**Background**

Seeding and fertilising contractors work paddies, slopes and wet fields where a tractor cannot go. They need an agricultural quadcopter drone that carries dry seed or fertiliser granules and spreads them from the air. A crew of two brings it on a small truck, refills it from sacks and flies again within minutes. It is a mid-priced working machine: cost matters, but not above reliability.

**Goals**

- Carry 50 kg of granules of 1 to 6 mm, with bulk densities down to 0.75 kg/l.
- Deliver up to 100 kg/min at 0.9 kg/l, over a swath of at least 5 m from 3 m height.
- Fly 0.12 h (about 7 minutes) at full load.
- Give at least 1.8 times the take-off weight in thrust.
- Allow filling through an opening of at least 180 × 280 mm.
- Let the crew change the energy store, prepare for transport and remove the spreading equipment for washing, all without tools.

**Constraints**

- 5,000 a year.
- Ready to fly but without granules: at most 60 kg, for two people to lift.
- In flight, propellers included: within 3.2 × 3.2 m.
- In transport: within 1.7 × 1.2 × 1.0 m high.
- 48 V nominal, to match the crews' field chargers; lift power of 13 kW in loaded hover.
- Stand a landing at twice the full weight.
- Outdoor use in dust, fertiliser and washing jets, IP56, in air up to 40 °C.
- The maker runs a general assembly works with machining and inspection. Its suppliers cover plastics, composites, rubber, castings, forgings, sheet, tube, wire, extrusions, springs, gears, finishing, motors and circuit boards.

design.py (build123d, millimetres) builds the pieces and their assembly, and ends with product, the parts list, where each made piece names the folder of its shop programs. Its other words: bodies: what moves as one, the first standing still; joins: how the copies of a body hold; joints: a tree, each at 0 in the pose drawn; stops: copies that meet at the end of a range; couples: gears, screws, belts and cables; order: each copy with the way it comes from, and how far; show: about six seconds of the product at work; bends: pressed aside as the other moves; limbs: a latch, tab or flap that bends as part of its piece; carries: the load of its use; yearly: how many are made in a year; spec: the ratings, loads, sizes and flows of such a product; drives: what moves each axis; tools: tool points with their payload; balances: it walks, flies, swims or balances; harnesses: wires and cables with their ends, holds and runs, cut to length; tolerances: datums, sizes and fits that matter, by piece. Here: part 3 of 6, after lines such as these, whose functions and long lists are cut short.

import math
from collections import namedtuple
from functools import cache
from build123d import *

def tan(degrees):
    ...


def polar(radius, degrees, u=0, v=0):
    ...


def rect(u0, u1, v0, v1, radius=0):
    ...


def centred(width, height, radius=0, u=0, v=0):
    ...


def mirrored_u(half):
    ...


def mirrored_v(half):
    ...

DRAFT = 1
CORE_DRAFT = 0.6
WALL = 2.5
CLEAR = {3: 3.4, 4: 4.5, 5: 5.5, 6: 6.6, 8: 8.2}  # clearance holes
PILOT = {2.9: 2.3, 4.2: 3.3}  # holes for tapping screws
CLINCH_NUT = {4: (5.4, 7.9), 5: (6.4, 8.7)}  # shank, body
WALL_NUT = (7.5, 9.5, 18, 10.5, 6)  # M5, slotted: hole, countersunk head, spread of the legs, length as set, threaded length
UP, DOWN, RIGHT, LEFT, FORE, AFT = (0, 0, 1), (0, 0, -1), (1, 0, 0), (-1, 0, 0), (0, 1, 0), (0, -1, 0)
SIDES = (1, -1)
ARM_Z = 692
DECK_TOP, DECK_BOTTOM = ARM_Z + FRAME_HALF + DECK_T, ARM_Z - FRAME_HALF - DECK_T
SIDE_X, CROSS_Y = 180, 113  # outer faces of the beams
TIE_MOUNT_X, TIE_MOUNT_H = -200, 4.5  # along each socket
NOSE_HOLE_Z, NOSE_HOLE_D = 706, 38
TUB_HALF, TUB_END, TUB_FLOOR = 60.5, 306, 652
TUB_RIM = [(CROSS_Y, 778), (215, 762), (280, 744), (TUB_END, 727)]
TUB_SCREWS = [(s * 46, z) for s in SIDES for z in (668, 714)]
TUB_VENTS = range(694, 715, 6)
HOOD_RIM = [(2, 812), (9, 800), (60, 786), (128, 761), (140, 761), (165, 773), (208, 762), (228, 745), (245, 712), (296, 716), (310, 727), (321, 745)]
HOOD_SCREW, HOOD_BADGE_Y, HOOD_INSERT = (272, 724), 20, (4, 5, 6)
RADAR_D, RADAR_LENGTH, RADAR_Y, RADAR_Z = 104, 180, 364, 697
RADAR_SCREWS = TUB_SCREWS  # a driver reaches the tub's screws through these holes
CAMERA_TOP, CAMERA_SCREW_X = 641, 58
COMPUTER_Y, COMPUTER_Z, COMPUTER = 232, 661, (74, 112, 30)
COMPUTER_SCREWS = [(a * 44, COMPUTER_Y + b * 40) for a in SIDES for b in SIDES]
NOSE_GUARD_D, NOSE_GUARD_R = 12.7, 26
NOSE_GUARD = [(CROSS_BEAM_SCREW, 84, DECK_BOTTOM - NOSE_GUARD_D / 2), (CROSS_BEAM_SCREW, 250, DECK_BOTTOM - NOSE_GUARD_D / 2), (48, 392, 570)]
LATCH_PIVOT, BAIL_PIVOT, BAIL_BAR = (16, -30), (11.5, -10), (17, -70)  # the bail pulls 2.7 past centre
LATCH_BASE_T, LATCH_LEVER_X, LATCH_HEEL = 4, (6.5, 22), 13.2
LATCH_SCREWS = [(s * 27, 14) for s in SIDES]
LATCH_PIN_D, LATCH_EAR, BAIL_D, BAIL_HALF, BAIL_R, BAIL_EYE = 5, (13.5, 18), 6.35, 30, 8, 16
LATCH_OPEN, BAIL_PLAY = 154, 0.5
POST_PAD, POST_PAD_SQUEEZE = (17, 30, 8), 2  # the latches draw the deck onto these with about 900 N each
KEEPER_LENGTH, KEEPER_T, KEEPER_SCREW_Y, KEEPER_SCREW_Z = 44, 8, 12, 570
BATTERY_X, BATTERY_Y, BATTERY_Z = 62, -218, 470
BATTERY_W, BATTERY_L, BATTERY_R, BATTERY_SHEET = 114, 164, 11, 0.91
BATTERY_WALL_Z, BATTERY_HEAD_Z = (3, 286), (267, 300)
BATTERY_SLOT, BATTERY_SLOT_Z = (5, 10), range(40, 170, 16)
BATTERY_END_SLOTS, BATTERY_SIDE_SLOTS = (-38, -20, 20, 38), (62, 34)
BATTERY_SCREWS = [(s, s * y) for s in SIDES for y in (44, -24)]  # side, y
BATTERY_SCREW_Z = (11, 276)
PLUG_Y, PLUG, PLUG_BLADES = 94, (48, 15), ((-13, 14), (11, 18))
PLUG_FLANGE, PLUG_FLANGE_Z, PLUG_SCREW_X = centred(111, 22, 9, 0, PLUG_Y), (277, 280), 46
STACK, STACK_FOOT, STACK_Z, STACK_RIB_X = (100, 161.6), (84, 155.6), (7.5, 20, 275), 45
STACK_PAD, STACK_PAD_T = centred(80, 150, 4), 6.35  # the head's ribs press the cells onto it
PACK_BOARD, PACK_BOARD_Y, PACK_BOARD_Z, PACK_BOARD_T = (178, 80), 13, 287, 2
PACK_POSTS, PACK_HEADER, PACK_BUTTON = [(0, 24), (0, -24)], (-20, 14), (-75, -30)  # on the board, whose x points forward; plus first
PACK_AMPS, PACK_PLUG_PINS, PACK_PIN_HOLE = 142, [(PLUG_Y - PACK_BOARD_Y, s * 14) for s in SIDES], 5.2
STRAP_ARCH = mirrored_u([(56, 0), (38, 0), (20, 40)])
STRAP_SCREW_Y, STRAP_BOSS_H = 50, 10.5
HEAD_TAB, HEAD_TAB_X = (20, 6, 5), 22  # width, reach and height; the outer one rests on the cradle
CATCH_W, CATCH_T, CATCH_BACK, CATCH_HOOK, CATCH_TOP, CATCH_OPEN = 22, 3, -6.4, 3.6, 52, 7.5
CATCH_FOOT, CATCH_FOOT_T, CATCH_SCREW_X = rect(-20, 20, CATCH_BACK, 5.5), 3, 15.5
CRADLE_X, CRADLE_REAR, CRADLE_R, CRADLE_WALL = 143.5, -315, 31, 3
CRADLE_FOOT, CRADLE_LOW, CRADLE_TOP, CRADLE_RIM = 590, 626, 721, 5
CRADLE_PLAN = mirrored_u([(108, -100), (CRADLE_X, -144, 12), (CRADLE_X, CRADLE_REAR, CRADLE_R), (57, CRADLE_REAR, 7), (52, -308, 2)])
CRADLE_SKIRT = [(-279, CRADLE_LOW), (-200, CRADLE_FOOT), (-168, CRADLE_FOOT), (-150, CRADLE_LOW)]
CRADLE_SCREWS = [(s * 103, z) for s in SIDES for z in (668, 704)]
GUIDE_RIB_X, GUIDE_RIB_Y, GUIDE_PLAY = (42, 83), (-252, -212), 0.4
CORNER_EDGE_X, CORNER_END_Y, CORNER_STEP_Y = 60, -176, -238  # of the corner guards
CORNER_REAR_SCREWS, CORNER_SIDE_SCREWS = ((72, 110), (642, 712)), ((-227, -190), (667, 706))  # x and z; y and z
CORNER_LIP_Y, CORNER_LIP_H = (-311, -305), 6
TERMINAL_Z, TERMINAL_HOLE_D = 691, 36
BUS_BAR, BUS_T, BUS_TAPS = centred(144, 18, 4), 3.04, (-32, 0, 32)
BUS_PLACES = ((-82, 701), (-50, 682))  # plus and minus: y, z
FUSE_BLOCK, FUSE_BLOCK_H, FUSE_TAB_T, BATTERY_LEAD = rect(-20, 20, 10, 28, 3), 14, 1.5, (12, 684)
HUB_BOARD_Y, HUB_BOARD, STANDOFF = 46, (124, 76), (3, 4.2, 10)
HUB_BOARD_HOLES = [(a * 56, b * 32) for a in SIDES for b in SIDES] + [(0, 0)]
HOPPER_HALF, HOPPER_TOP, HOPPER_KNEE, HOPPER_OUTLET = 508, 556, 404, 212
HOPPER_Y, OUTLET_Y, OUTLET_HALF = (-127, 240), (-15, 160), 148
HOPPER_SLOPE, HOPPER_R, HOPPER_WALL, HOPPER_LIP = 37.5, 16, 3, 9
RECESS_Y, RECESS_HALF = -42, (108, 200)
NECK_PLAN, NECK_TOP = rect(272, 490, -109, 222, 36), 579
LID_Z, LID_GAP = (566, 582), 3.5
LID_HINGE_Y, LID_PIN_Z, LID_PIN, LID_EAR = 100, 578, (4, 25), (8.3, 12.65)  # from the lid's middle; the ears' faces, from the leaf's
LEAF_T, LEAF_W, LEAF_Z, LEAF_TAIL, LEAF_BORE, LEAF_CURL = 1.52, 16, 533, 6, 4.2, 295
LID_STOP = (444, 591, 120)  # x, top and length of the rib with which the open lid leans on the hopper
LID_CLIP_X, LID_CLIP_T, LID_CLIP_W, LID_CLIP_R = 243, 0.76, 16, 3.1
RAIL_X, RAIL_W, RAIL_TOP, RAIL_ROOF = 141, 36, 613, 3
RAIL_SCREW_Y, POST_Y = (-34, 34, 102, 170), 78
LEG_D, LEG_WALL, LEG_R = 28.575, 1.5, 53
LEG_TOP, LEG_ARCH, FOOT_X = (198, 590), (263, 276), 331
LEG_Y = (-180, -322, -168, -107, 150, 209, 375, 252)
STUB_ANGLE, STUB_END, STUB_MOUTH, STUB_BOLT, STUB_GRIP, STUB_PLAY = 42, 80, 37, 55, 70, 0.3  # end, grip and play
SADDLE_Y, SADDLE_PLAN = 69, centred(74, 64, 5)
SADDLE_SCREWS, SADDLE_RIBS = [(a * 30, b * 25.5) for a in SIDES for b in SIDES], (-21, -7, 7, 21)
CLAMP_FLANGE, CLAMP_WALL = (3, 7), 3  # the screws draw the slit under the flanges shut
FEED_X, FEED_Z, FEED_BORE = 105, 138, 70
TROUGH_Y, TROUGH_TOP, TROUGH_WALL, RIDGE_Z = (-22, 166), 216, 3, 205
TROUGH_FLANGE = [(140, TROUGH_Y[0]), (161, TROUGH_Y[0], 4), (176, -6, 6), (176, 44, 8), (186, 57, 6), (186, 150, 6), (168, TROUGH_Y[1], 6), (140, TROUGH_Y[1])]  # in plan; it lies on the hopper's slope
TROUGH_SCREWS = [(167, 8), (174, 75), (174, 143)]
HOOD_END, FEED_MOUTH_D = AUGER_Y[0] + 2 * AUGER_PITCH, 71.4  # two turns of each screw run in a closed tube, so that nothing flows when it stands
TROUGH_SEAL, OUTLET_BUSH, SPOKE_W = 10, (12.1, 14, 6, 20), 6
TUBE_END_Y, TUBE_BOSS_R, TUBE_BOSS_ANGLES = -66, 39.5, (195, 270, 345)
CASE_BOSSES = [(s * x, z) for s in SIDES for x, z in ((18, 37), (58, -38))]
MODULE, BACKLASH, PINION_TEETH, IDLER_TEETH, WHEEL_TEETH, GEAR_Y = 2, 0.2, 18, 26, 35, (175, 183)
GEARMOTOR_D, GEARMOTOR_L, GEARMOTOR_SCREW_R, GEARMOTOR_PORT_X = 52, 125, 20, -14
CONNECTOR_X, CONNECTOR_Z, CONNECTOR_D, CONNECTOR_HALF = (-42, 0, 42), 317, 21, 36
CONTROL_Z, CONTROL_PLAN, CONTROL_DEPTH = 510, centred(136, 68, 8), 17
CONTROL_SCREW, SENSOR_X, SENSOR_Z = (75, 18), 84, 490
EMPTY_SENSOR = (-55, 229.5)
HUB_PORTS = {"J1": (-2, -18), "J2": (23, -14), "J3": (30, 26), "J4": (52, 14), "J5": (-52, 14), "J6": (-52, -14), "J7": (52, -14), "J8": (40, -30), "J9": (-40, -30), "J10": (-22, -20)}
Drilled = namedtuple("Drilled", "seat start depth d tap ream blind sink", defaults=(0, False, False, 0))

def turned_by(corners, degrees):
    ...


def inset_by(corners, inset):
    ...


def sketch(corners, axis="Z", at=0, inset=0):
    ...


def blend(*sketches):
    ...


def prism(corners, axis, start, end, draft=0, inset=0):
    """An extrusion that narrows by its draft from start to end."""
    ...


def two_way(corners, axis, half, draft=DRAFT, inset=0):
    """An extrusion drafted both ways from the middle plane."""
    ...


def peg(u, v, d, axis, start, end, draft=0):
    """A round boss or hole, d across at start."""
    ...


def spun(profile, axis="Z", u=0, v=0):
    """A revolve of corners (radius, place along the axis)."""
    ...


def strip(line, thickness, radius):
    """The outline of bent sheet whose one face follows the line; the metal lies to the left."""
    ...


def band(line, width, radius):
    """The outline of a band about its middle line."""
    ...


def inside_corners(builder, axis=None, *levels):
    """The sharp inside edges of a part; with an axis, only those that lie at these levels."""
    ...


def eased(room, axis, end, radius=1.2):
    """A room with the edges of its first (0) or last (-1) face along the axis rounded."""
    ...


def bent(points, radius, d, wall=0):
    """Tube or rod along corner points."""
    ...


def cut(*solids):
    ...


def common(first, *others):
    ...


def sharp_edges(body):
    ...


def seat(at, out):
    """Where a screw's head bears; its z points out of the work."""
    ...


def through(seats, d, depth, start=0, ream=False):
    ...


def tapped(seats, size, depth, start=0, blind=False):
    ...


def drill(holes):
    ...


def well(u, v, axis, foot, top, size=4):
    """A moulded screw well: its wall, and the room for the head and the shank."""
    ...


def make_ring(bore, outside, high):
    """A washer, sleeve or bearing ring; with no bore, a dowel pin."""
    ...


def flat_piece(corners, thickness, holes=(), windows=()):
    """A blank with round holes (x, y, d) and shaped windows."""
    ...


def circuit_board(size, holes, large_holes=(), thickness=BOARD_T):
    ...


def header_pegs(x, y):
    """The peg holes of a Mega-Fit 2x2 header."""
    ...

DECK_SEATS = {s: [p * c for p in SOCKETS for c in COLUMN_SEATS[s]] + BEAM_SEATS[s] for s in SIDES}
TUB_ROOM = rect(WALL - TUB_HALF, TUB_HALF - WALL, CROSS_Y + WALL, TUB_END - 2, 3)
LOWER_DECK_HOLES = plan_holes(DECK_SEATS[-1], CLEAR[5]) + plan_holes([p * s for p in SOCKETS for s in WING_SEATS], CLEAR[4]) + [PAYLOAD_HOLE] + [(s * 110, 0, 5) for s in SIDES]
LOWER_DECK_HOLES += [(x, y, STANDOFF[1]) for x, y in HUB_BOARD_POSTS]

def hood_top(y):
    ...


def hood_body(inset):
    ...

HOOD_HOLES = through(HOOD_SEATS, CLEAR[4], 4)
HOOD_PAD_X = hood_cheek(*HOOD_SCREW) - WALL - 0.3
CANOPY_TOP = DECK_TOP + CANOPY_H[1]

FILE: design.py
def make_hood(machined=True):
    wall, rooms = well(0, HOOD_BADGE_Y, "Z", CANOPY_TOP, hood_top(HOOD_BADGE_Y) + 1)
    with BuildPart() as hood:
        add(hood_body(0))
        cut(hood_body(WALL))
        add(prism([*HOOD_RIM, (HOOD_RIM[-1][0], 850), (HOOD_RIM[0][0], 850)], "X", -120, 120), mode=Mode.INTERSECT)
        add(wall)
        cut(*rooms)
        if machined:
            drill(HOOD_HOLES)
    return hood.part


def tub_room():
    return eased(prism(TUB_ROOM, "Z", TUB_RIM[0][1], TUB_FLOOR + WALL, CORE_DRAFT), "Z", 0)


CAMERA_HOLE_Y, RADAR_LEAD = 296, (22, 710)


def make_nose_tub():
    top = TUB_RIM[0][1]
    with BuildPart() as tub:
        add(prism(rect(-TUB_HALF, TUB_HALF, 0, 400), "Z", top, TUB_FLOOR, CORE_DRAFT))
        fillet(tub.edges().filter_by(Axis.Y).group_by(Axis.Z)[0], 3)
        add(prism([*TUB_RIM, (TUB_END, 600), (CROSS_Y, 600)], "X", -80, 80), mode=Mode.INTERSECT)
        add([peg(*HOOD_SCREW, 10, "X", s * HOOD_PAD_X, s * (TUB_HALF - 2), -3) for s in SIDES])
        cut(tub_room())
        add([peg(x, y, 8.6, "Z", COMPUTER_Z, TUB_FLOOR + 1, -DRAFT) for x, y in COMPUTER_SCREWS])
        cut(*(peg(x, y, PILOT[4.2] + 0.1, "Z", COMPUTER_Z, TUB_FLOOR, CORE_DRAFT) for x, y in COMPUTER_SCREWS), peg(-30, CAMERA_HOLE_Y, 12, "Z", TUB_FLOOR, TUB_FLOOR + 3, 3))
        cut(peg(0, NOSE_HOLE_Z, NOSE_HOLE_D - 2, "Y", CROSS_Y, CROSS_Y + 6, 2), *(peg(x, z, CLEAR[5] + 0.2, "Y", CROSS_Y, CROSS_Y + 6, DRAFT) for x, z in TUB_SCREWS))
        cut(peg(*RADAR_LEAD, 16, "Y", TUB_END, TUB_END - 6, 2), *(peg(x, z, CLEAR[4] + 0.2, "Y", TUB_END, TUB_END - 6, DRAFT) for x, z in RADAR_SCREWS))
        for s in SIDES:
            cut(peg(*HOOD_SCREW, HOOD_INSERT[1], "X", s * HOOD_PAD_X, s * (TUB_HALF - 5)), *(prism(centred(54, 2.8, 1.2, 196, z), "X", s * TUB_HALF, s * (TUB_HALF - 5), 2) for z in TUB_VENTS))
    return tub.part


CAMERA_SEATS = [seat((s * CAMERA_SCREW_X, RADAR_Y, CAMERA_TOP - 3), DOWN) for s in SIDES]
RADAR_HOLES = tapped([seat((x, TUB_END, z), AFT) for x, z in RADAR_SCREWS], 4, 11) + tapped(CAMERA_SEATS, 4, 8, 3)


def make_radar():
    r, half = RADAR_D / 2, RADAR_LENGTH / 2
    with BuildPart() as radar:
        add(spun([(0, -half), (r, -half, 7), (r, half - 24), (r - 1, half - 23.5), (r, half - 23), (r, half, 7), (0, half)], "X", RADAR_Y, RADAR_Z))
        add(prism(rect(-56, 56, 660, 720, 6), "Y", TUB_END, RADAR_Y))
        add(prism(centred(2 * CAMERA_SCREW_X + 14, 30, 6, 0, RADAR_Y), "Z", CAMERA_TOP, RADAR_Z))
        drill(RADAR_HOLES)
    return radar.part


def make_camera_unit():
    with BuildPart() as camera:
        add(prism([(336, CAMERA_TOP), (392, CAMERA_TOP), (406, 622, 4), (406, 594, 4), (336, 590, 4)], "X", -52, 52))
        add(prism(centred(2 * CAMERA_SCREW_X + 12, 20, 5, 0, RADAR_Y), "Z", CAMERA_TOP - 3, CAMERA_TOP))
        add([prism(centred(50, 24, 5, -24, 608), "Y", 400, 412), peg(-24, 608, 16, "Y", 410, 417, 10), peg(30, 608, 14, "Y", 400, 409, 10), peg(0, 372, 34, "Z", 596, 587, 10)])
        drill(through(CAMERA_SEATS, CLEAR[4], 4))
    return camera.part


COMPUTER_PORTS = [(x, COMPUTER_Y - 10) for x in (-22, 0, 22)]


def make_flight_computer():
    width, length, high = COMPUTER
    with BuildPart() as computer:
        add(prism(centred(width, length, 4, 0, COMPUTER_Y), "Z", COMPUTER_Z, COMPUTER_Z + high - 8))
        add([prism(centred(2, length - 8, 0, x, COMPUTER_Y), "Z", COMPUTER_Z + high - 8, COMPUTER_Z + high - 1) for x in range(-33, 34, 6)])
        add([peg(x, y, 19, "Z", COMPUTER_Z + 1, COMPUTER_Z + high) for x, y in COMPUTER_PORTS])
        add([prism(centred(100, 12, 5, 0, y), "Z", COMPUTER_Z, COMPUTER_Z + 4) for _, y in COMPUTER_SCREWS[:2]])
        add([peg(s * 16, COMPUTER_Z + 14, 6.3, "Y", COMPUTER_Y, COMPUTER_Y - length / 2 - 4) for s in SIDES])
        cut(*(peg(x, y, CLEAR[4], "Z", COMPUTER_Z, COMPUTER_Z + 4) for x, y in COMPUTER_SCREWS))
    return computer.part


NOSE_GUARD_PATH = NOSE_GUARD + [(-x, y, z) for x, y, z in NOSE_GUARD[::-1]]
NOSE_GUARD_SEATS = [s * Pos(0, 0, NOSE_GUARD_D) for s in DECK_SEATS[-1][-2:]]
NOSE_GUARD_HOLES = through(NOSE_GUARD_SEATS, CLEAR[5], NOSE_GUARD_D + 1)


def make_nose_guard():
    with BuildPart() as guard:
        add(bent(NOSE_GUARD_PATH, NOSE_GUARD_R, NOSE_GUARD_D))
        drill(NOSE_GUARD_HOLES)
    return guard.part


# Module latches

EYE_T = 0.4 * BAIL_D
LATCH_BASE_HOLES = through([seat((LATCH_PIVOT[0], LATCH_EAR[1], LATCH_PIVOT[1]), FORE)], LATCH_PIN_D + 0.1, 2 * LATCH_EAR[1] + 1)
LATCH_LEVER_HOLES = through([seat((x, s * half, z), (0, s, 0)) for (x, z), half in ((LATCH_PIVOT, LATCH_HEEL), (BAIL_PIVOT, BAIL_HALF - 1.3)) for s in SIDES], LATCH_PIN_D + 0.2, 5)
BAIL_DROP = math.dist(BAIL_PIVOT, BAIL_BAR)
BAIL_PLACE = Pos(BAIL_PIVOT[0], 0, BAIL_PIVOT[1]) * Rot(0, -math.degrees(math.asin((BAIL_BAR[0] - BAIL_PIVOT[0]) / BAIL_DROP)), 0)
BAIL_HOLES = through([seat((0, s * (BAIL_HALF + EYE_T / 2), -BAIL_PLAY / 2), (0, s, 0)) for s in SIDES], LATCH_PIN_D + BAIL_PLAY, EYE_T + 1)


def make_latch_base(machined=True):
    x, z = LATCH_PIVOT
    with BuildPart() as base:
        add(prism(mirrored_u([(19.5, -41, 3), (19.5, -2, 4), (34, 4, 4), (34, 23, 6)]), "X", 0, LATCH_BASE_T, 3))
        add(prism(centred(40, 3, 1, 0, 19), "X", LATCH_BASE_T, LATCH_LEVER_X[0], 3))  # stop of the shut lever
        ear = prism([(1, z - 10), (x + 6, z - 6, 5), (x + 6, z + 6, 5), (1, z + 10)], "Y", -30, 30)
        add([ear & prism(rect(s * LATCH_EAR[0], s * (LATCH_EAR[1] + 0.2), -50, 0), "X", 0, 25, DRAFT) for s in SIDES])
        cut(*(peg(y, z, CLEAR[5], "X", 0, LATCH_BASE_T, -3) for y, z in LATCH_SCREWS))
        if machined:
            drill(LATCH_BASE_HOLES)
    return base.part


def make_latch_lever(machined=True):
    z, wide = BAIL_PIVOT[1], BAIL_HALF - EYE_T / 2 - 0.3
    face = mirrored_u([(LATCH_HEEL, LATCH_PIVOT[1] - 6.5, 2), (LATCH_HEEL, z - 6, 1), (wide, z - 6, 2), (wide, z + 6, 2), (21, z + 6, 1), (21, 42, 6)])
    with BuildPart() as lever:
        add(prism(face, "X", *LATCH_LEVER_X, DRAFT))
        fillet(lever.edges().group_by(Axis.X)[-1], 1.5)
        cut(prism(face, "X", LATCH_LEVER_X[0], LATCH_LEVER_X[1] - WALL, 2, 3))
        if machined:
            drill(LATCH_LEVER_HOLES)
    return lever.part


def make_latch_bail():
    top = BAIL_EYE / 2
    round_again = -top - 1.2 * BAIL_D
    with BuildPart() as bail:
        add(bent([(0, BAIL_HALF, round_again), (0, BAIL_HALF, -BAIL_DROP), (0, -BAIL_HALF, -BAIL_DROP), (0, -BAIL_HALF, round_again)], BAIL_R, BAIL_D))
        for s in SIDES:
            eye = centred(1.96 * BAIL_D, EYE_T, 0.3, 0, s * BAIL_HALF)
            add(blend(sketch(centred(BAIL_D, BAIL_D, BAIL_D / 2 - 0.05, 0, s * BAIL_HALF), "Z", round_again, 0.05), sketch(eye, "Z", -top), sketch(eye, "Z", top)))
        drill(BAIL_HOLES)
    return bail.part


# Batteries and their cradle

BATTERIES = [Pos(s * BATTERY_X, BATTERY_Y, BATTERY_Z) for s in SIDES]
BATTERY_PLAN = centred(BATTERY_W, BATTERY_L, BATTERY_R)
HEAD_PLAN = rect(-BATTERY_W / 2 - 2.7, BATTERY_W / 2 + 2.7, -BATTERY_L / 2 - 4.5, PLUG_Y + 14, BATTERY_R + 2)
BASE_SCREW_SEATS = [seat((s * BATTERY_W / 2, y, BATTERY_SCREW_Z[0]), (s, 0, 0)) for s, y in BATTERY_SCREWS]
HEAD_SCREW_SEATS = [seat((s * (HEAD_PLAN[1][0] - 0.07), y, BATTERY_SCREW_Z[1]), (s, 0, 0)) for s, y in BATTERY_SCREWS]
PACK_BOARD_PLACE = Pos(0, PACK_BOARD_Y, PACK_BOARD_Z) * Rot(0, 0, 90)
POST_SEATS = [PACK_BOARD_PLACE * Pos(x, y, PACK_BOARD_T) for x, y in PACK_POSTS]
PLUG_SEATS = [seat((s * PLUG_SCREW_X, PLUG_Y, PLUG_FLANGE_Z[0]), DOWN) for s in SIDES]
STACK_HOLES = tapped(POST_SEATS, 5, 11, PACK_BOARD_T)
STRAP_SEATS = [Pos(0, s * STRAP_SCREW_Y, 3) for s in SIDES]
BATTERY_BASE_HOLES = through(BASE_SCREW_SEATS, PILOT[2.9], 10, BATTERY_SHEET)
BATTERY_HEAD_HOLES = through(HEAD_SCREW_SEATS, CLEAR[3], 3.5)
STRAP_HOLES = through(STRAP_SEATS, CLEAR[4], 4)
WALL_LINE = [(BATTERY_W / 2, 0.2), (BATTERY_W / 2, BATTERY_L / 2), (-BATTERY_W / 2, BATTERY_L / 2), (-BATTERY_W / 2, 0.2)]

def make_battery_wall():
    slot = lambda u, z: centred(*BATTERY_SLOT, BATTERY_SLOT[0] / 2, u, z)
    with BuildPart() as wall:
        add(prism(strip(WALL_LINE, BATTERY_SHEET, BATTERY_R - BATTERY_SHEET), "Z", *BATTERY_WALL_Z))
        cut(*(prism(slot(x, z), "Y", 70, 90) for x in BATTERY_END_SLOTS for z in BATTERY_SLOT_Z), *(prism(slot(y, z), "X", -70, 70) for y in BATTERY_SIDE_SLOTS for z in BATTERY_SLOT_Z))
        cut(*(peg(y, z, d, "X", 0, s * 70) for s, y in BATTERY_SCREWS if y > 0 for z, d in zip(BATTERY_SCREW_Z, (CLEAR[3], PILOT[2.9]))))
    return wall.part


def make_battery_base(machined=True):
    with BuildPart() as base:
        add(prism(BATTERY_PLAN, "Z", BATTERY_WALL_Z[0], 0, DRAFT))
        add(prism(BATTERY_PLAN, "Z", BATTERY_WALL_Z[0], 18, CORE_DRAFT, BATTERY_SHEET))
        cut(eased(prism(BATTERY_PLAN, "Z", 18, BATTERY_WALL_Z[0], DRAFT, BATTERY_SHEET + 2.8), "Z", 0))
        add([prism(centred(7, 5.8, 1, s * (BATTERY_W / 2 - 5.5), y), "Z", BATTERY_SCREW_Z[0] + 3.5, 1, -DRAFT) for s, y in BATTERY_SCREWS])
        if machined:
            drill(BATTERY_BASE_HOLES)
    return base.part


def make_battery_head(machined=True):
    low, top = BATTERY_HEAD_Z
    with BuildPart() as head:
        add(prism(HEAD_PLAN, "Z", low, top, CORE_DRAFT))
        fillet(head.edges().group_by(Axis.Z)[-1], 3)
        add(prism(centred(CATCH_W + 4, 8.6, 1, 0, HEAD_PLAN[2][1] - 4), "Z", low, top, CORE_DRAFT))  # square edge under the catch
        add([prism(centred(HEAD_TAB[0], 2 * HEAD_TAB[1], 1.5, s * HEAD_TAB_X, HEAD_PLAN[0][1]), "Z", low, low + HEAD_TAB[2], 3) for s in SIDES])
        cut(eased(prism(HEAD_PLAN, "Z", low, top - WALL, CORE_DRAFT, WALL - 0.05), "Z", -1))
        add([peg(0, s * STRAP_SCREW_Y, 8.6, "Z", top - 1, top - STRAP_BOSS_H, DRAFT) for s in SIDES])
        add([prism(centred(1.5, 130, 0, s * STACK_RIB_X), "Z", STACK_Z[2], top - 1, -CORE_DRAFT) for s in SIDES])
        add([peg(s * PLUG_SCREW_X, PLUG_Y, 6, "Z", PLUG_FLANGE_Z[1], top - 1, -CORE_DRAFT) for s in SIDES])
        fillet(inside_corners(head, "Z", top - WALL), 1)
        cut(*(peg(s * PLUG_SCREW_X, PLUG_Y, PILOT[2.9] + 0.05, "Z", PLUG_FLANGE_Z[1], top - 6, CORE_DRAFT) for s in SIDES))
        cut(*(peg(0, s * STRAP_SCREW_Y, PILOT[4.2] + 0.1, "Z", top, top - STRAP_BOSS_H, CORE_DRAFT) for s in SIDES), PACK_BOARD_PLACE * peg(*PACK_BUTTON, 12.6, "Z", top - PACK_BOARD_Z, top - PACK_BOARD_Z - 3, 3))
        if machined:
            drill(BATTERY_HEAD_HOLES)
    return head.part


HEAD_TOP_PLAN = inset_by(HEAD_PLAN, (BATTERY_HEAD_Z[1] - BATTERY_HEAD_Z[0]) * tan(CORE_DRAFT))
BUMPERS = ([Pos(x, y, 0) * Rot(0, 0, 180 + 90 * k) for k, (x, y, _) in enumerate(BATTERY_PLAN)]
           + [Pos(x, y, BATTERY_HEAD_Z[1]) * Rot(0, 0, 270 + 90 * k) * Rot(180, 0, 0) for k, (x, y, _) in enumerate(HEAD_TOP_PLAN)])


def bumper_room():
    return prism(rect(-40, 0, -40, 0, BATTERY_R), "Z", 0, 40, -CORE_DRAFT)


def make_corner_bumper():
    """Origin at the corner of the case, which lies toward -x and -y."""
    with BuildPart() as bumper:
        add(blend(*(sketch([(-leg, -leg, 4), (out, -leg, 0.5), (out, out, 9), (-leg, out, 0.5)], "Z", z) for leg, out, z in ((22, 1.9, -2.5), (14, 1.5, 30)))))
        cut(bumper_room())
    return bumper.part


def make_battery_strap(machined=True):
    with BuildPart() as strap:
        add(two_way(strip(STRAP_ARCH[::-1], 3, 10), "X", 10))
        if machined:
            drill(STRAP_HOLES)
    return strap.part


CATCH_Z = BATTERY_Z + BATTERY_HEAD_Z[1] + 0.2 - DECK_TOP
CATCH_HOLES = through([Pos(s * CATCH_SCREW_X, 0, CATCH_FOOT_T) for s in SIDES], CLEAR[4], CATCH_FOOT_T + 1)


def make_battery_catch(machined=True):
    """The pack bends it aside on its way down; a thumb on the tab lets the pack go."""
    back, front, tip = CATCH_BACK + 0.1, CATCH_BACK + CATCH_T + 0.1, CATCH_BACK - CATCH_HOOK
    arm = [(back, 1), (front + 3, 1), (front + 3, CATCH_FOOT_T + 0.3), (front, CATCH_FOOT_T + 0.3, 2), (front, CATCH_Z + 2.8, 1), (tip + 3.2, CATCH_Z + 2.8, 0.6),
           (front + 1, CATCH_TOP, 1), (back + 1.4, CATCH_TOP, 1), (tip, CATCH_Z + 1.2), (tip, CATCH_Z), (back, CATCH_Z)]
    with BuildPart() as catch:
        add(two_way(rect(CATCH_BACK, CATCH_FOOT[2][1], 0, CATCH_FOOT_T), "X", CATCH_FOOT[1][0], CORE_DRAFT))
        add(two_way(arm, "X", CATCH_W / 2, CORE_DRAFT))
        if machined:
            drill(CATCH_HOLES)
    return catch.part


def make_cell_pad():
    """Drawn at its free thickness."""
    return flat_piece(STACK_PAD, STACK_PAD_T)


def make_cell_stack():
    """Its frame's ribs keep an air gap to the walls; the pins of its header are left out"""
    low, shoulder, top = STACK_Z
    with BuildPart() as stack:
        add([prism(centred(*STACK_FOOT, 4), "Z", low, shoulder), prism(centred(*STACK, 8), "Z", shoulder, top)])
        add([prism(centred(BATTERY_W - 2.4, 8, 1, 0, s * 48), "Z", shoulder + 6, top - 10) for s in SIDES])
        add([PACK_BOARD_PLACE * post for post in (*(peg(x, y, 14, "Z", top - PACK_BOARD_Z, 0) for x, y in PACK_POSTS), prism(centred(5, 20.4, 0, *PACK_HEADER), "Z", top - PACK_BOARD_Z, 0))])
        drill(STACK_HOLES)
    return stack.part


def make_pack_board():
    return circuit_board(PACK_BOARD, (), [(x, y, CLEAR[5]) for x, y in PACK_POSTS] + [(x, y, PACK_PIN_HOLE) for x, y in PACK_PLUG_PINS], PACK_BOARD_T)


def make_battery_plug():
    """Its flange closes the head's overhang from below."""
    low = BATTERY_HEAD_Z[0]
    with BuildPart() as plug:
        add([prism(centred(*PLUG, 2, 0, PLUG_Y), "Z", low, PACK_BOARD_Z), prism(PLUG_FLANGE, "Z", *PLUG_FLANGE_Z)])
        add([prism(centred(width, 6, 1, x, PLUG_Y), "Z", low - 12, low) for x, width in PLUG_BLADES])
        add([PACK_BOARD_PLACE * peg(x, y, PACK_PIN_HOLE - 0.2, "Z", 0, PACK_BOARD_T + 0.5) for x, y in PACK_PLUG_PINS])
        drill(through(PLUG_SEATS, CLEAR[3], 3))
    return plug.part


def make_battery_button():
    return make_ring(0, 12, BATTERY_HEAD_Z[1] + 1 - PACK_BOARD_Z - PACK_BOARD_T)


BATTERY_SOCKET_HOLES = tapped([seat((s * 19, -CROSS_Y, 719), FORE) for s in SIDES], 4, 11) + tapped([Pos(0, y, z) for y, z in BUS_PLACES], 5, 8)


def make_battery_socket():
    top = BATTERY_Z + BATTERY_HEAD_Z[0]
    with BuildPart() as socket:
        add(prism(rect(-27, 27, BATTERY_Y + BATTERY_L / 2 + 0.5, -CROSS_Y, 2), "Z", 668, top))
        add(peg(0, TERMINAL_Z, TERMINAL_HOLE_D - 1, "Y", -CROSS_Y, 10 - CROSS_Y))
        add([prism(rect(-7, 7, -CROSS_Y, y + 8), "Z", z - 6, z) for y, z in BUS_PLACES])
        add(prism(centred(*PLUG, 2, 0, BATTERY_Y + PLUG_Y), "Z", top, top + 8, inset=-2))  # collar that guides the plug
        cut(prism(centred(*PLUG, 2, 0, BATTERY_Y + PLUG_Y), "Z", top, top + 8, -6, -0.1))
        cut(*(prism(centred(width, 6, 1, x, BATTERY_Y + PLUG_Y), "Z", top - 13, top) for x, width in PLUG_BLADES))
        drill(BATTERY_SOCKET_HOLES)
    return socket.part


BUS_HOLES = [(s * BATTERY_X, 0, CLEAR[5]) for s in SIDES] + [(x, 0, CLINCH_NUT[5][0]) for x in BUS_TAPS]


def make_bus_bar():
    return flat_piece(BUS_BAR, BUS_T, BUS_HOLES)


def make_fuse_block():
    """Origin at its tab's screw."""
    with BuildPart() as block:
        add([prism(FUSE_BLOCK, "Z", 0, FUSE_BLOCK_H), prism(rect(-8, 8, -8, FUSE_BLOCK[0][1] + 3, 3), "Z", 0, FUSE_TAB_T)])
        cut(peg(0, 0, CLEAR[5], "Z", 0, FUSE_TAB_T))
    return block.part


def make_hub_board():
    return circuit_board(HUB_BOARD, HUB_BOARD_HOLES, header_pegs(*HUB_PORTS["J2"]))


def make_tie_mount():
    with BuildPart() as mount:
        add([prism(centred(19, 19, 2), "Z", 0, 1.5), prism(centred(9, 6), "Z", 0, TIE_MOUNT_H)])
        cut(prism(rect(-2.2, 2.2, 1.5, 3.3), "Y", -5, 5))
    return mount.part


CORNER_PLAN, CORNER_LOW, CORNER_TOP = rect(-CRADLE_X, CRADLE_X, CRADLE_REAR, 0, CRADLE_R), CRADLE_LOW + CRADLE_RIM + 0.8, BATTERY_Z + BATTERY_HEAD_Z[0]
PACKS_X, PACKS_REAR = BATTERY_X + BATTERY_W / 2, BATTERY_Y - BATTERY_L / 2
CRADLE_WINDOW = mirrored_u([(90, 10 - CROSS_Y), (90, -CROSS_Y - 18, 3), (PACKS_X + 3, -CROSS_Y - 18, 4), (PACKS_X + 3, PACKS_REAR - 2.3, 4)])


def corner_seats(side):
    lean = tan(CORE_DRAFT)
    out = lambda z: CRADLE_WALL - (z - CRADLE_FOOT) * lean
    rear = [seat((side * x, CRADLE_REAR - out(z), z), (0, -1, lean)) for x in CORNER_REAR_SCREWS[0] for z in CORNER_REAR_SCREWS[1]]
    return rear + [seat((side * (CRADLE_X + out(z)), y, z), (side, 0, lean)) for y in CORNER_SIDE_SCREWS[0] for z in CORNER_SIDE_SCREWS[1]]


CORNER_SEATS = corner_seats(1) + corner_seats(-1)
CRADLE_HOLES = through(CORNER_SEATS, PILOT[2.9], 7.5, CRADLE_WALL) + through([seat((x, -CROSS_Y, z), FORE) for x, z in CRADLE_SCREWS], CLEAR[5], 6)


def cradle_room():
    walls = prism(CRADLE_PLAN, "Z", CRADLE_FOOT, CRADLE_TOP, CORE_DRAFT, CRADLE_WALL)
    return eased(common(walls, prism(rect(-200, 200, -400, -CROSS_Y - 3.2), "Z", CRADLE_FOOT, CRADLE_TOP - CRADLE_WALL, CORE_DRAFT)), "Z", -1)


def cradle_mouth():
    return prism(rect(-92, 92, CRADLE_LOW - 10, CRADLE_TOP + 10), "Y", -CROSS_Y - 8, 1 - CROSS_Y, -3)


def cradle_funnel():
    """The window in its top, and under it the lead-in of the ribs."""
    return blend(*(sketch(CRADLE_WINDOW, "Z", CRADLE_TOP - down, inset) for down, inset in ((14, 3.2), (CRADLE_WALL + 1.5, 0), (0, -0.4))))


def make_battery_cradle(machined=True):
    """Its ribs guide the packs, and pads in its wall take the guards' screws."""
    body = prism(CRADLE_PLAN, "Z", CRADLE_FOOT, CRADLE_TOP, CORE_DRAFT)
    play = GUIDE_PLAY + (CRADLE_TOP - CRADLE_LOW) * tan(CORE_DRAFT)
    guides = [rect(s * x - 0.8, s * x + 0.8, -400, PACKS_REAR - play) for x in GUIDE_RIB_X for s in SIDES] + [rect(s * (PACKS_X + play), s * 200, y - 0.8, y + 0.8) for y in GUIDE_RIB_Y for s in SIDES]
    pads = [centred(6.5, 11, 1.5, s * x, CRADLE_REAR) for x in CORNER_REAR_SCREWS[0] for s in SIDES] + [centred(11, 6.5, 1.5, s * CRADLE_X, y) for y in CORNER_SIDE_SCREWS[0] for s in SIDES]
    with BuildPart() as cradle:
        add(body)
        add(common(prism(CRADLE_PLAN, "Z", CRADLE_LOW, CRADLE_LOW + CRADLE_RIM, 5, 0.4 - CRADLE_WALL), prism(rect(-200, 200, -400, CRADLE_SKIRT[0][0] - 1), "Z", CRADLE_LOW, CRADLE_TOP, 20)))
        cut(cradle_room().cut(*(prism(rib, "Z", CRADLE_LOW + 4, CRADLE_TOP, -CORE_DRAFT) for rib in guides + pads)))
        cut(cradle_mouth(), cradle_funnel(), prism(rect(-200, 200, -CROSS_Y, 0), "Z", CRADLE_FOOT, CRADLE_TOP))
        cut(prism([(-400, CRADLE_LOW), *CRADLE_SKIRT, (0, CRADLE_LOW), (0, 500), (-400, 500)], "X", -200, 200))
        fillet([edge for edge in inside_corners(cradle) if edge.bounding_box().size.Z > 60], 1)
        if machined:
            drill(CRADLE_HOLES)
    return cradle.part


def corner_body(side):
    flank = [(CORNER_END_Y, CORNER_LOW), (CORNER_END_Y - 5.5, CRADLE_TOP, 3), (CORNER_STEP_Y + 2, CRADLE_TOP, 3), (CORNER_STEP_Y - 2, CORNER_TOP), (-400, CORNER_TOP), (-400, CORNER_LOW)]
    edge = prism(rect(side * CORNER_EDGE_X, side * 200, -400, 0), "Z", CORNER_LOW, CORNER_TOP, 3.2)
    return common(prism(CORNER_PLAN, "Z", CRADLE_FOOT, CORNER_TOP, CORE_DRAFT, -CRADLE_WALL), prism(flank, "X", -200, 200), edge)


def corner_window():
    return prism(CRADLE_WINDOW, "Z", CORNER_TOP - CRADLE_WALL, CORNER_TOP, -10)


def corner_holes(side):
    return through(corner_seats(side), CLEAR[3], CRADLE_WALL + 1)


def make_corner_guard(side, machined=True):
    """It stands on the cradle's top with two ribs; the pack's tab rests over them, between the lips."""
    tab, half = BATTERY_X + HEAD_TAB_X, HEAD_TAB[0] / 2
    with BuildPart() as guard:
        add(corner_body(side))
        cut(eased(prism(CORNER_PLAN, "Z", CRADLE_FOOT, CORNER_TOP - CRADLE_WALL, CORE_DRAFT), "Z", -1), corner_window())
        add([prism(rect(side * x - 0.9, side * x + 0.9, CRADLE_REAR, PACKS_REAR - 4), "Z", CRADLE_TOP, CORNER_TOP - 1, -DRAFT) for x in (tab - half, tab + half)])
        add([prism(rect(*(side * (tab + s * (half + x)) for x in (0.2, 2.8)), *CORNER_LIP_Y, 1), "Z", CORNER_TOP, CORNER_TOP + CORNER_LIP_H, 3) for s in SIDES])
        if machined:
            drill(corner_holes(side))
    return guard.part


# Spreader module

SLOPE_OUT = Vector(math.sin(math.radians(HOPPER_SLOPE)), 0, -math.cos(math.radians(HOPPER_SLOPE)))


def slope_z(x):
    return HOPPER_OUTLET + (x - OUTLET_HALF) * tan(HOPPER_SLOPE)


def on_slope(side, x, y):
    return Plane((side * x, y, slope_z(x)), x_dir=FORE, z_dir=(side * SLOPE_OUT.X, 0, SLOPE_OUT.Z)).location


ARCH_GAP = (slope_z(LEG_ARCH[0]) - LEG_ARCH[1]) * -SLOPE_OUT.Z  # from the hopper to the middle of the leg's arch
LEG_SADDLES = [on_slope(s, LEG_ARCH[0] - ARCH_GAP * SLOPE_OUT.X, SADDLE_Y) for s in SIDES]
SADDLE_PLACES = [p * Pos(x, y) for p in LEG_SADDLES for x, y in SADDLE_SCREWS]
FLANGE_PLACES = [on_slope(s, x, y) for s in SIDES for x, y in TROUGH_SCREWS]
LID_MIDDLE = (NECK_PLAN[0][1] + NECK_PLAN[2][1]) / 2
LIDS = [Pos(0, LID_MIDDLE, 0) * Rot(0, 0, a) * Pos(0, -LID_MIDDLE, 0) for a in (0, 180)]
LID_HINGES = [lid * Pos(HOPPER_HALF, LID_MIDDLE + s * LID_HINGE_Y, LEAF_Z) for lid in LIDS for s in SIDES]
LID_CLIPS = [lid * Pos(LID_CLIP_X, LID_MIDDLE, HOPPER_TOP) for lid in LIDS]


def on_recess(x, z):
    return Plane((x, RECESS_Y, z), x_dir=RIGHT, z_dir=AFT).location


def on_funnel(x, z):
    lean = (HOPPER_Y[0] - OUTLET_Y[0]) / (HOPPER_KNEE - HOPPER_OUTLET)
    return Plane((x, OUTLET_Y[0] + lean * (z - HOPPER_OUTLET), z), x_dir=RIGHT, z_dir=(0, -1, lean)).location


CONTROL, CONNECTOR_CLIP = on_recess(0, CONTROL_Z), on_recess(0, CONNECTOR_Z)
SENSORS = [p * Rot(0, 0, 90) for p in (*(on_recess(s * SENSOR_X, SENSOR_Z) for s in SIDES), on_funnel(*EMPTY_SENSOR))]  # full, right and left; running out
RECESS_PLACES = [CONTROL * Pos(s * CONTROL_SCREW[0], CONTROL_SCREW[1]) for s in SIDES] + [CONNECTOR_CLIP * Pos(s * CONNECTOR_X[2] / 2, 0) for s in SIDES] + [p * Pos(20, 0) for p in SENSORS]
RAIL_PLACES = [Pos(s * RAIL_X, y, HOPPER_TOP) for s in SIDES for y in RAIL_SCREW_Y]
INSERTS = SADDLE_PLACES + FLANGE_PLACES + RAIL_PLACES + RECESS_PLACES + [p * seat((0, 0, 0), RIGHT) for p in LID_HINGES] + LID_CLIPS
HOPPER_HOLES = [Drilled(s, 0, HOPPER_WALL + 2, WALL_NUT[0], sink=WALL_NUT[1]) for s in INSERTS]


def hopper_body(inset):
    """The closed moulding."""
    face = mirrored_u([(OUTLET_HALF, HOPPER_OUTLET), (HOPPER_HALF, slope_z(HOPPER_HALF)), (HOPPER_HALF, HOPPER_TOP)])
    side = [*((y, HOPPER_OUTLET) for y in OUTLET_Y), (HOPPER_Y[1], HOPPER_KNEE, 60), (HOPPER_Y[1], HOPPER_TOP), (HOPPER_Y[0], HOPPER_TOP), (HOPPER_Y[0], HOPPER_KNEE, 60)]
    body = common(prism(face, "Y", -300, 300, inset=inset), prism(side, "X", -600, 600, inset=inset))
    flare = (RECESS_HALF[1] - RECESS_HALF[0]) / (RECESS_Y - HOPPER_Y[0])
    body -= prism(mirrored_u([(RECESS_HALF[0], RECESS_Y, 30), (RECESS_HALF[1] + 40 * flare, HOPPER_Y[0] - 40)]), "Z", 100, 600, inset=-inset)
    body = body.solid().fillet(HOPPER_R - inset, sharp_edges(body))
    body = body.fuse(*(lid * prism(NECK_PLAN, "Z", HOPPER_TOP - 10, NECK_TOP - inset, DRAFT, inset) for lid in LIDS)).solid()
    for level, radius in ((HOPPER_TOP, 3.5 if inset else 1.5), (NECK_TOP, 4.2 if inset else 6)):
        body = body.fillet(radius, [edge for edge in sharp_edges(body) if abs(edge.center().Z - level) < 5])
    return body


NECK_MOUTHS = [inset_by([(s * x, y, r) for x, y, r in NECK_PLAN[::s]], HOPPER_LIP) for s in SIDES]
OUTLET_MOUTH = rect(HOPPER_LIP - OUTLET_HALF, OUTLET_HALF - HOPPER_LIP, OUTLET_Y[0] + 2 * HOPPER_LIP, OUTLET_Y[1] - 2 * HOPPER_LIP, 10)


def make_hopper():
    with BuildPart() as hopper:
        add(hopper_body(0))
        cut(hopper_body(HOPPER_WALL))
        cut(*(prism(mouth, "Z", NECK_TOP - 5, NECK_TOP) for mouth in NECK_MOUTHS), prism(OUTLET_MOUTH, "Z", HOPPER_OUTLET, HOPPER_OUTLET + 5))
        drill(HOPPER_HOLES)
    return hopper.part


LID_PIN_X = HOPPER_HALF + LEAF_T + LEAF_BORE / 2
LID_PINS = [seat((LID_PIN_X, LID_MIDDLE + s * (LID_HINGE_Y + LID_PIN[1] / 2), LID_PIN_Z), (0, s, 0)) for s in SIDES]
LID_HOLES = through(LID_PINS, LID_PIN[0] + 0.1, LID_PIN[1] + 1)
STOP_ARM = Vector(LID_PIN_X - LID_STOP[0], LID_STOP[1] - LID_PIN_Z)
LID_OPEN = round(270 - math.degrees(math.atan2(STOP_ARM.Y, STOP_ARM.X) - math.asin((LID_PIN_X - HOPPER_HALF) / STOP_ARM.length)), 1)


def make_hopper_lid(machined=True):
    """It swings outward, right over, and hangs beside the hopper."""
    (low, top), (x, stop_top, length), root = LID_Z, LID_STOP, NECK_PLAN[1][0] + 2
    ear = prism([(root, low), (LID_PIN_X + 5.8, low), (LID_PIN_X + 5.3, LID_PIN_Z + 5.5, 5), (root + 12, LID_PIN_Z + 5.5, 5), (root, top - 3)], "Y", -300, 300)
    with BuildPart() as lid:
        add(prism(NECK_PLAN, "Z", low, top, 2, -LID_GAP - WALL))
        fillet(lid.edges().group_by(Axis.Z)[-1], 3)
        add([ear & prism(rect(400, 600, *(LID_MIDDLE + a * LID_HINGE_Y + b * face for face in LID_EAR)), "Z", low, top + 3, DRAFT) for a in SIDES for b in SIDES])
        cut(eased(prism(NECK_PLAN, "Z", low, NECK_TOP, 2, -LID_GAP), "Z", -1))
        add([prism(rect(NECK_PLAN[0][0] + 14, NECK_PLAN[1][0] - 14, LID_MIDDLE + y - 0.65, LID_MIDDLE + y + 0.65), "Z", NECK_TOP, NECK_TOP - 7, DRAFT) for y in (-100, -35, 35, 100)])
        cut(prism(NECK_PLAN, "Z", top, top - 0.8, 30, 14))
        add(prism(centred(1.6, length, 0, x - 0.8, LID_MIDDLE), "Z", stop_top, top - 1, -DRAFT))
        if machined:
            drill(LID_HOLES)
    return lid.part


def make_lid_hinge():
    """Origin on the hopper's wall, at its screw."""
    x, z, half = LID_PIN_X - HOPPER_HALF, LID_PIN_Z - LEAF_Z, LEAF_W / 2
    with BuildPart() as leaf:
        add(peg(x, z, 2 * x, "Y", -half, half))
        cut(peg(x, z, LEAF_BORE, "Y", -half, half), prism([(x, z), polar(10, 180, x, z), polar(10, 180 - LEAF_CURL, x, z)], "Y", -half, half))
        add(prism(rect(0, LEAF_T, -LEAF_TAIL, z), "Y", -half, half))
        cut(peg(0, 0, CLEAR[5], "X", 0, LEAF_T))
    return leaf.part


LID_CLIP_HEEL = (12.7, 0)
LID_CLIP_NOSE = polar(33, 65, *LID_CLIP_HEEL)
LID_CLIP_LINE = [(-8, 0), LID_CLIP_HEEL, LID_CLIP_NOSE, polar(10, 135, *LID_CLIP_NOSE)]


def make_lid_clip():
    """It leans over the lid's inner edge, and is drawn 0.3 into it."""
    with BuildPart() as clip:
        add(prism(strip(LID_CLIP_LINE, LID_CLIP_T, LID_CLIP_R), "Y", -LID_CLIP_W / 2, LID_CLIP_W / 2))
        cut(peg(0, 0, CLEAR[5], "Z", 0, LID_CLIP_T))
    return clip.part


STUBS = {s: [Pos(s * LEG_TOP[0], y, LEG_TOP[1]) * Rot(0, 0, end * (90 + s * STUB_ANGLE)) for end, y in zip(SIDES, (LEG_Y[0], LEG_Y[-1]))] for s in SIDES}
STUB_KNEE = (LEG_TOP[0] - RAIL_X) / math.sin(math.radians(STUB_ANGLE))
LOWER_DECK_HOLES += [(a * RAIL_X, b * POST_Y, 17) for a in SIDES for b in SIDES]
POST_PAD_Z = DECK_BOTTOM - RAIL_TOP - POST_PAD[2] + POST_PAD_SQUEEZE


def rail_half(z):
    return RAIL_W / 2 - (z - HOPPER_TOP) * tan(DRAFT)


def leg_bolt_seats(side, way):
    """way: 1 for the heads, which lie inboard, and -1 for the nuts."""
    return [stub * seat((STUB_BOLT, way * side * end * rail_half(LEG_TOP[1] - 3), 0), (0, way * side * end, 0)) for end, stub in zip(SIDES, STUBS[side])]


def keeper_seats(out):
    return [seat((RAIL_X + rail_half(KEEPER_SCREW_Z), s * KEEPER_SCREW_Y, KEEPER_SCREW_Z), (1, 0, tan(DRAFT))) * Pos(0, 0, out) for s in SIDES]


def rail_plan(side, end):
    rear, front = STUBS[side]
    return band([tuple((stub * Pos(along, 0)).position)[:2] for stub, along in ((rear, end), (rear, STUB_KNEE), (front, STUB_KNEE), (front, end))], RAIL_W, 6)


def rail_body(side):
    """Its ends are rounded over the legs."""
    foot = HOPPER_TOP - LEG_TOP[1]
    shoulder = prism(rect(0, STUB_GRIP - 4, -22, 22), "Z", 4, 30, -3) - peg(0, 0, RAIL_W + 0.6, "X", -10, 100)
    mouth = prism(rect(0, STUB_MOUTH, -22, 22), "Z", foot, 30, -4)
    return prism(rail_plan(side, STUB_MOUTH - 2), "Z", HOPPER_TOP, RAIL_TOP, DRAFT).cut(*(stub * tool for stub in STUBS[side] for tool in (shoulder, mouth)))


def rail_wells(side):
    return [well(side * RAIL_X, y, "Z", HOPPER_TOP, RAIL_TOP, 5) for y in RAIL_SCREW_Y]


def post_cores(side):
    return [peg(side * RAIL_X, s * POST_Y, 3.8, "Z", RAIL_TOP, RAIL_TOP - 12, 1.5) for s in SIDES]


def rail_holes(side):
    return (through(leg_bolt_seats(side, 1), CLEAR[5], RAIL_W + 1) + through([Rot(0, 0, 90 - 90 * side) * s for s in keeper_seats(0)], CLEAR[5], WALL + 1)
            + tapped([Pos(side * RAIL_X, s * POST_Y, RAIL_TOP) for s in SIDES], 5, 13))


def make_rail(side, machined=True):
    """A channel that is open below, and stands with its ends on the leg."""
    r, foot, x, wells = (LEG_D + STUB_PLAY) / 2, HOPPER_TOP - LEG_TOP[1], side * RAIL_X, rail_wells(side)
    tunnel = prism(mirrored_u([(r - foot * tan(DRAFT), foot), (r - LEG_D / 2 * tan(DRAFT), LEG_D / 2, LEG_D / 2)]), "X", 0, STUB_GRIP + 4)
    with BuildPart() as rail:
        add(rail_body(side))
        cut(eased(prism(rail_plan(side, STUB_GRIP - WALL), "Z", HOPPER_TOP, RAIL_TOP - RAIL_ROOF, DRAFT, WALL), "Z", -1), *(stub * tunnel for stub in STUBS[side]))
        add([prism(centred(RAIL_W - 4, 1.8, 0, x, y), "Z", HOPPER_TOP + 1, RAIL_TOP - 1, -CORE_DRAFT) & rail_body(side) for y in (0, *RAIL_SCREW_Y)])
        add([wall for wall, _ in wells] + [peg(x, s * POST_Y, 10, "Z", RAIL_TOP - 12, RAIL_TOP - 1, -3) for s in SIDES])
        cut(*(room for _, rooms in wells for room in rooms), *post_cores(side))
        if machined:
            drill(rail_holes(side))
    return rail.part


def make_locating_post():
    high = DECK_BOTTOM - RAIL_TOP
    with BuildPart() as post:
        add(spun([(CLEAR[5] / 2, 0), (7.6, 0), (8.1, POST_PAD_Z - 3), (12, POST_PAD_Z - 3), (12.6, 0), (15.5, 0), (15, POST_PAD_Z, 0.5), (8.4, POST_PAD_Z), (8.2, high + 4), (7.2, high + 8), (5.9, high + 8), (5.2, 3), (CLEAR[5] / 2, 3)]))
    return post.part


def make_post_pad():
    """Drawn at its free height."""
    return make_ring(*POST_PAD)


def keeper_section():
    x, z, r = SIDE_X + BAIL_BAR[0], ARM_Z + BAIL_BAR[1], BAIL_D / 2
    foot, roof, lip = KEEPER_SCREW_Z - 9, z + r, x + r + 0.3
    off_rail = lambda out, z, radius: (RAIL_X + rail_half(z) + out, z, radius)
    return [off_rail(0, foot, 0.5), off_rail(KEEPER_T, foot, 1), off_rail(KEEPER_T, z - 10, 6), off_rail(22, roof, 6), (lip, roof, r), (lip, z - 2, 1), (lip + 4.5, z - 2, 1), (lip + 4.5, roof + KEEPER_T, 5),
            off_rail(15, roof + KEEPER_T, 8), off_rail(0, z - 4, 8)]


KEEPER_SEATS = keeper_seats(KEEPER_T)
KEEPER_HOLES = through(KEEPER_SEATS, CLEAR[5], KEEPER_T + 1)


def make_latch_keeper():
    with BuildPart() as keeper:
        add(prism(keeper_section(), "Y", -KEEPER_LENGTH / 2, KEEPER_LENGTH / 2))
        drill(KEEPER_HOLES)
    return keeper.part


def leg_path(side):
    foot = (FOOT_X, LEG_D / 2)
    rear, front = (tuple((stub * Pos(STUB_END, 0)).position) for stub in STUBS[side])
    return [rear, *((side * x, y, z) for (x, z), y in zip((LEG_TOP, foot, foot, LEG_ARCH, LEG_ARCH, foot, foot, LEG_TOP), LEG_Y)), front]


def leg_holes(side):
    return through(leg_bolt_seats(side, 1), CLEAR[5], LEG_D + 1, rail_half(LEG_TOP[1] - 3) - LEG_D / 2)


def make_leg(side):
    with BuildPart() as leg:
        add(bent(leg_path(side), LEG_R, LEG_D, LEG_WALL))
        drill(leg_holes(side))
    return leg.part


def make_leg_saddle():
    with BuildPart() as saddle:
        add(prism(SADDLE_PLAN, "Z", 0, WALL, 3))
        add([prism(centred(2.2, LEG_D - 2, 0.6, x), "Z", WALL, ARCH_GAP - 9, 2) for x in SADDLE_RIBS])
        cut(peg(0, ARCH_GAP, LEG_D, "X", -40, 40), *(peg(x, y, CLEAR[5], "Z", 0, WALL, -DRAFT) for x, y in SADDLE_SCREWS))
    return saddle.part


def clamp_arch(out):
    """Half of the clamp's bore, or of its back, so far out from the tube."""
    r = LEG_D / 2 + out
    return lambda z: r + 0.15 + (ARCH_GAP - z) * tan(DRAFT), ARCH_GAP + r, r


def clamp_body():
    (low, high), (half, top, r), edge = CLAMP_FLANGE, clamp_arch(CLAMP_WALL), SADDLE_PLAN[2][1]
    section = mirrored_u([(edge + 1, low), (edge + 1, high), (half(high), high, 1.5), (half(top), top, r)])
    return common(prism(section, "X", -50, 50), prism(SADDLE_PLAN, "Z", low, top + 1, 3.5))


def make_leg_clamp():
    (low, high), (half, top, r), edge = CLAMP_FLANGE, clamp_arch(0), SADDLE_PLAN[2][1]
    hoop = prism(mirrored_u([(edge - 1.5, high - 1), (edge - 1.5, high + 12, 5), (r + 1, top + 6, 9)]), "X", -50, 50)
    with BuildPart() as clamp:
        add(clamp_body())
        add([hoop & prism(centred(3, 2 * edge - 3.2, 0, x), "Z", high - 1, top + 7, DRAFT) for x in SADDLE_RIBS])
        cut(prism(mirrored_u([(half(low), low), (half(top), top, r)]), "X", -50, 50), *(peg(x, y, CLEAR[5], "Z", low, high, -DRAFT) for x, y in SADDLE_SCREWS))
        fillet(inside_corners(clamp), 0.8)
    return clamp.part


# Feeder


def facing_fore(x, z, y=0):
    """The place of a round piece whose z points forward."""
    return Pos(x, y, z) * Rot(-90, 0, 0)


FEEDS = [facing_fore(s * FEED_X, FEED_Z) * Rot(0, 0, 90 - 90 * s) for s in SIDES]
IDLER_X = MODULE * (PINION_TEETH + IDLER_TEETH) / 2
TROUGH_INSIDE = mirrored_u([(0, RIDGE_Z, 8), (FEED_X - 36, 150, 10), (FEED_X - 35, FEED_Z - 35, 34), (FEED_X + 35, FEED_Z - 35, 34), (FEED_X + 37, slope_z(FEED_X + 37), 4), (230, slope_z(230))])
TROUGH_HOLES = through([p * Pos(0, 0, TROUGH_WALL) for p in FLANGE_PLACES], CLEAR[5], TROUGH_WALL + 1)

TUBE_BOSSES = [polar(TUBE_BOSS_R, a) for a in TUBE_BOSS_ANGLES]
FLANGE_BACK = TROUGH_Y[1] - 4.2
CASE_SEATS = [seat((x, FLANGE_BACK + (TROUGH_TOP - FEED_Z - z - 3) * tan(CORE_DRAFT), FEED_Z + z), AFT) for x, z in CASE_BOSSES]
GEARMOTOR_SCREWS = [polar(GEARMOTOR_SCREW_R, 45 + 90 * k) for k in range(4)]


TROUGH_ENDS, TROUGH_ROOM_TOP = (TROUGH_Y[0] + 2.4, TROUGH_Y[1] - 2.4), 260
SEAL_OUTLINE = mirrored_u([(OUTLET_HALF + (TROUGH_TOP + z - HOPPER_OUTLET) / tan(HOPPER_SLOPE), z) for z in (-TROUGH_SEAL, 0)])
TROUGH_SEALS = [Plane((0, y + s * (TROUGH_ROOM_TOP - TROUGH_TOP) * tan(CORE_DRAFT), TROUGH_TOP), (-s, 0, 0), (0, s, tan(CORE_DRAFT))).location for y, s in zip(TROUGH_ENDS, SIDES)]


def make_trough_seal():
    """Drawn at its free size; the hopper's rounded edge sinks into it."""
    return flat_piece(SEAL_OUTLINE, TROUGH_SEAL)


def trough_room():
    room = prism(TROUGH_INSIDE, "Y", -50, 200) & prism(rect(-250, 250, *TROUGH_ENDS), "Z", TROUGH_ROOM_TOP, 90, CORE_DRAFT)
    room = eased(eased(room, "Y", 0), "Y", -1)
    ends = prism(rect(-250, 250, -60, HOOD_END), "Z", 90, TROUGH_TOP, CORE_DRAFT)
    return room.cut(*(peg(s * FEED_X, FEED_Z, FEED_BORE + 5.4, "Y", -50, 100) & ends for s in SIDES))


def feed_bores():
    return [peg(s * FEED_X, FEED_Z, FEED_MOUTH_D, "Y", TUBE_END_Y, HOOD_END, CORE_DRAFT) for s in SIDES]


def make_trough(machined=True):
    outside = prism(TROUGH_INSIDE, "Y", *TROUGH_Y, inset=-TROUGH_WALL)
    flange = prism(TROUGH_FLANGE, "Z", TROUGH_TOP, TROUGH_ROOM_TOP, 2) - prism(TROUGH_INSIDE, "Y", -50, 200)
    with BuildPart() as trough:
        add([prism(centred(400, 400), "Z", 90, TROUGH_TOP), flange, flange.mirror(Plane.YZ)])
        add(outside, mode=Mode.INTERSECT)
        add(prism(rect(-FEED_X, FEED_X, FLANGE_BACK, 200), "Z", TROUGH_TOP, FEED_Z - 45, CORE_DRAFT) & prism(rect(-200, 200, 0, TROUGH_TOP), "Y", 100, TROUGH_Y[1]))
        for s in SIDES:
            add(peg(s * FEED_X, FEED_Z, FEED_BORE + 5, "Y", TUBE_END_Y, TROUGH_Y[0], -CORE_DRAFT))
            add([peg(s * FEED_X + x, FEED_Z + z, 8.4, "Y", TUBE_END_Y, TROUGH_Y[0], -CORE_DRAFT) for x, z in TUBE_BOSSES])
        cut(trough_room(), *feed_bores())
        for s in SIDES:
            cut(peg(s * FEED_X, FEED_Z, FEED_BORE - 1, "Y", TROUGH_Y[1], TROUGH_Y[1] - 6, 2))
            cut(*(peg(s * FEED_X + x, FEED_Z + z, PILOT[4.2] + 0.1, "Y", TUBE_END_Y, TROUGH_Y[0], CORE_DRAFT) for x, z in TUBE_BOSSES))
            cut(*(Pos(s * FEED_X, 0, FEED_Z) * prism(turned_by(mirrored_v([(TUBE_BOSS_R, 0.7), (TUBE_BOSS_R + 6, 2.6)]), a), "Y", TUBE_END_Y, TROUGH_Y[0], CORE_DRAFT) for a in TUBE_BOSS_ANGLES))
        cut(peg(0, FEED_Z, GEARMOTOR_D + 2, "Y", TROUGH_Y[1], TROUGH_Y[1] - 6, 2), *(peg(x, FEED_Z + z, CLEAR[4] + 0.2, "Y", TROUGH_Y[1], FLANGE_BACK, DRAFT) for x, z in CASE_BOSSES))
        if machined:
            drill(TROUGH_HOLES)
    return trough.part
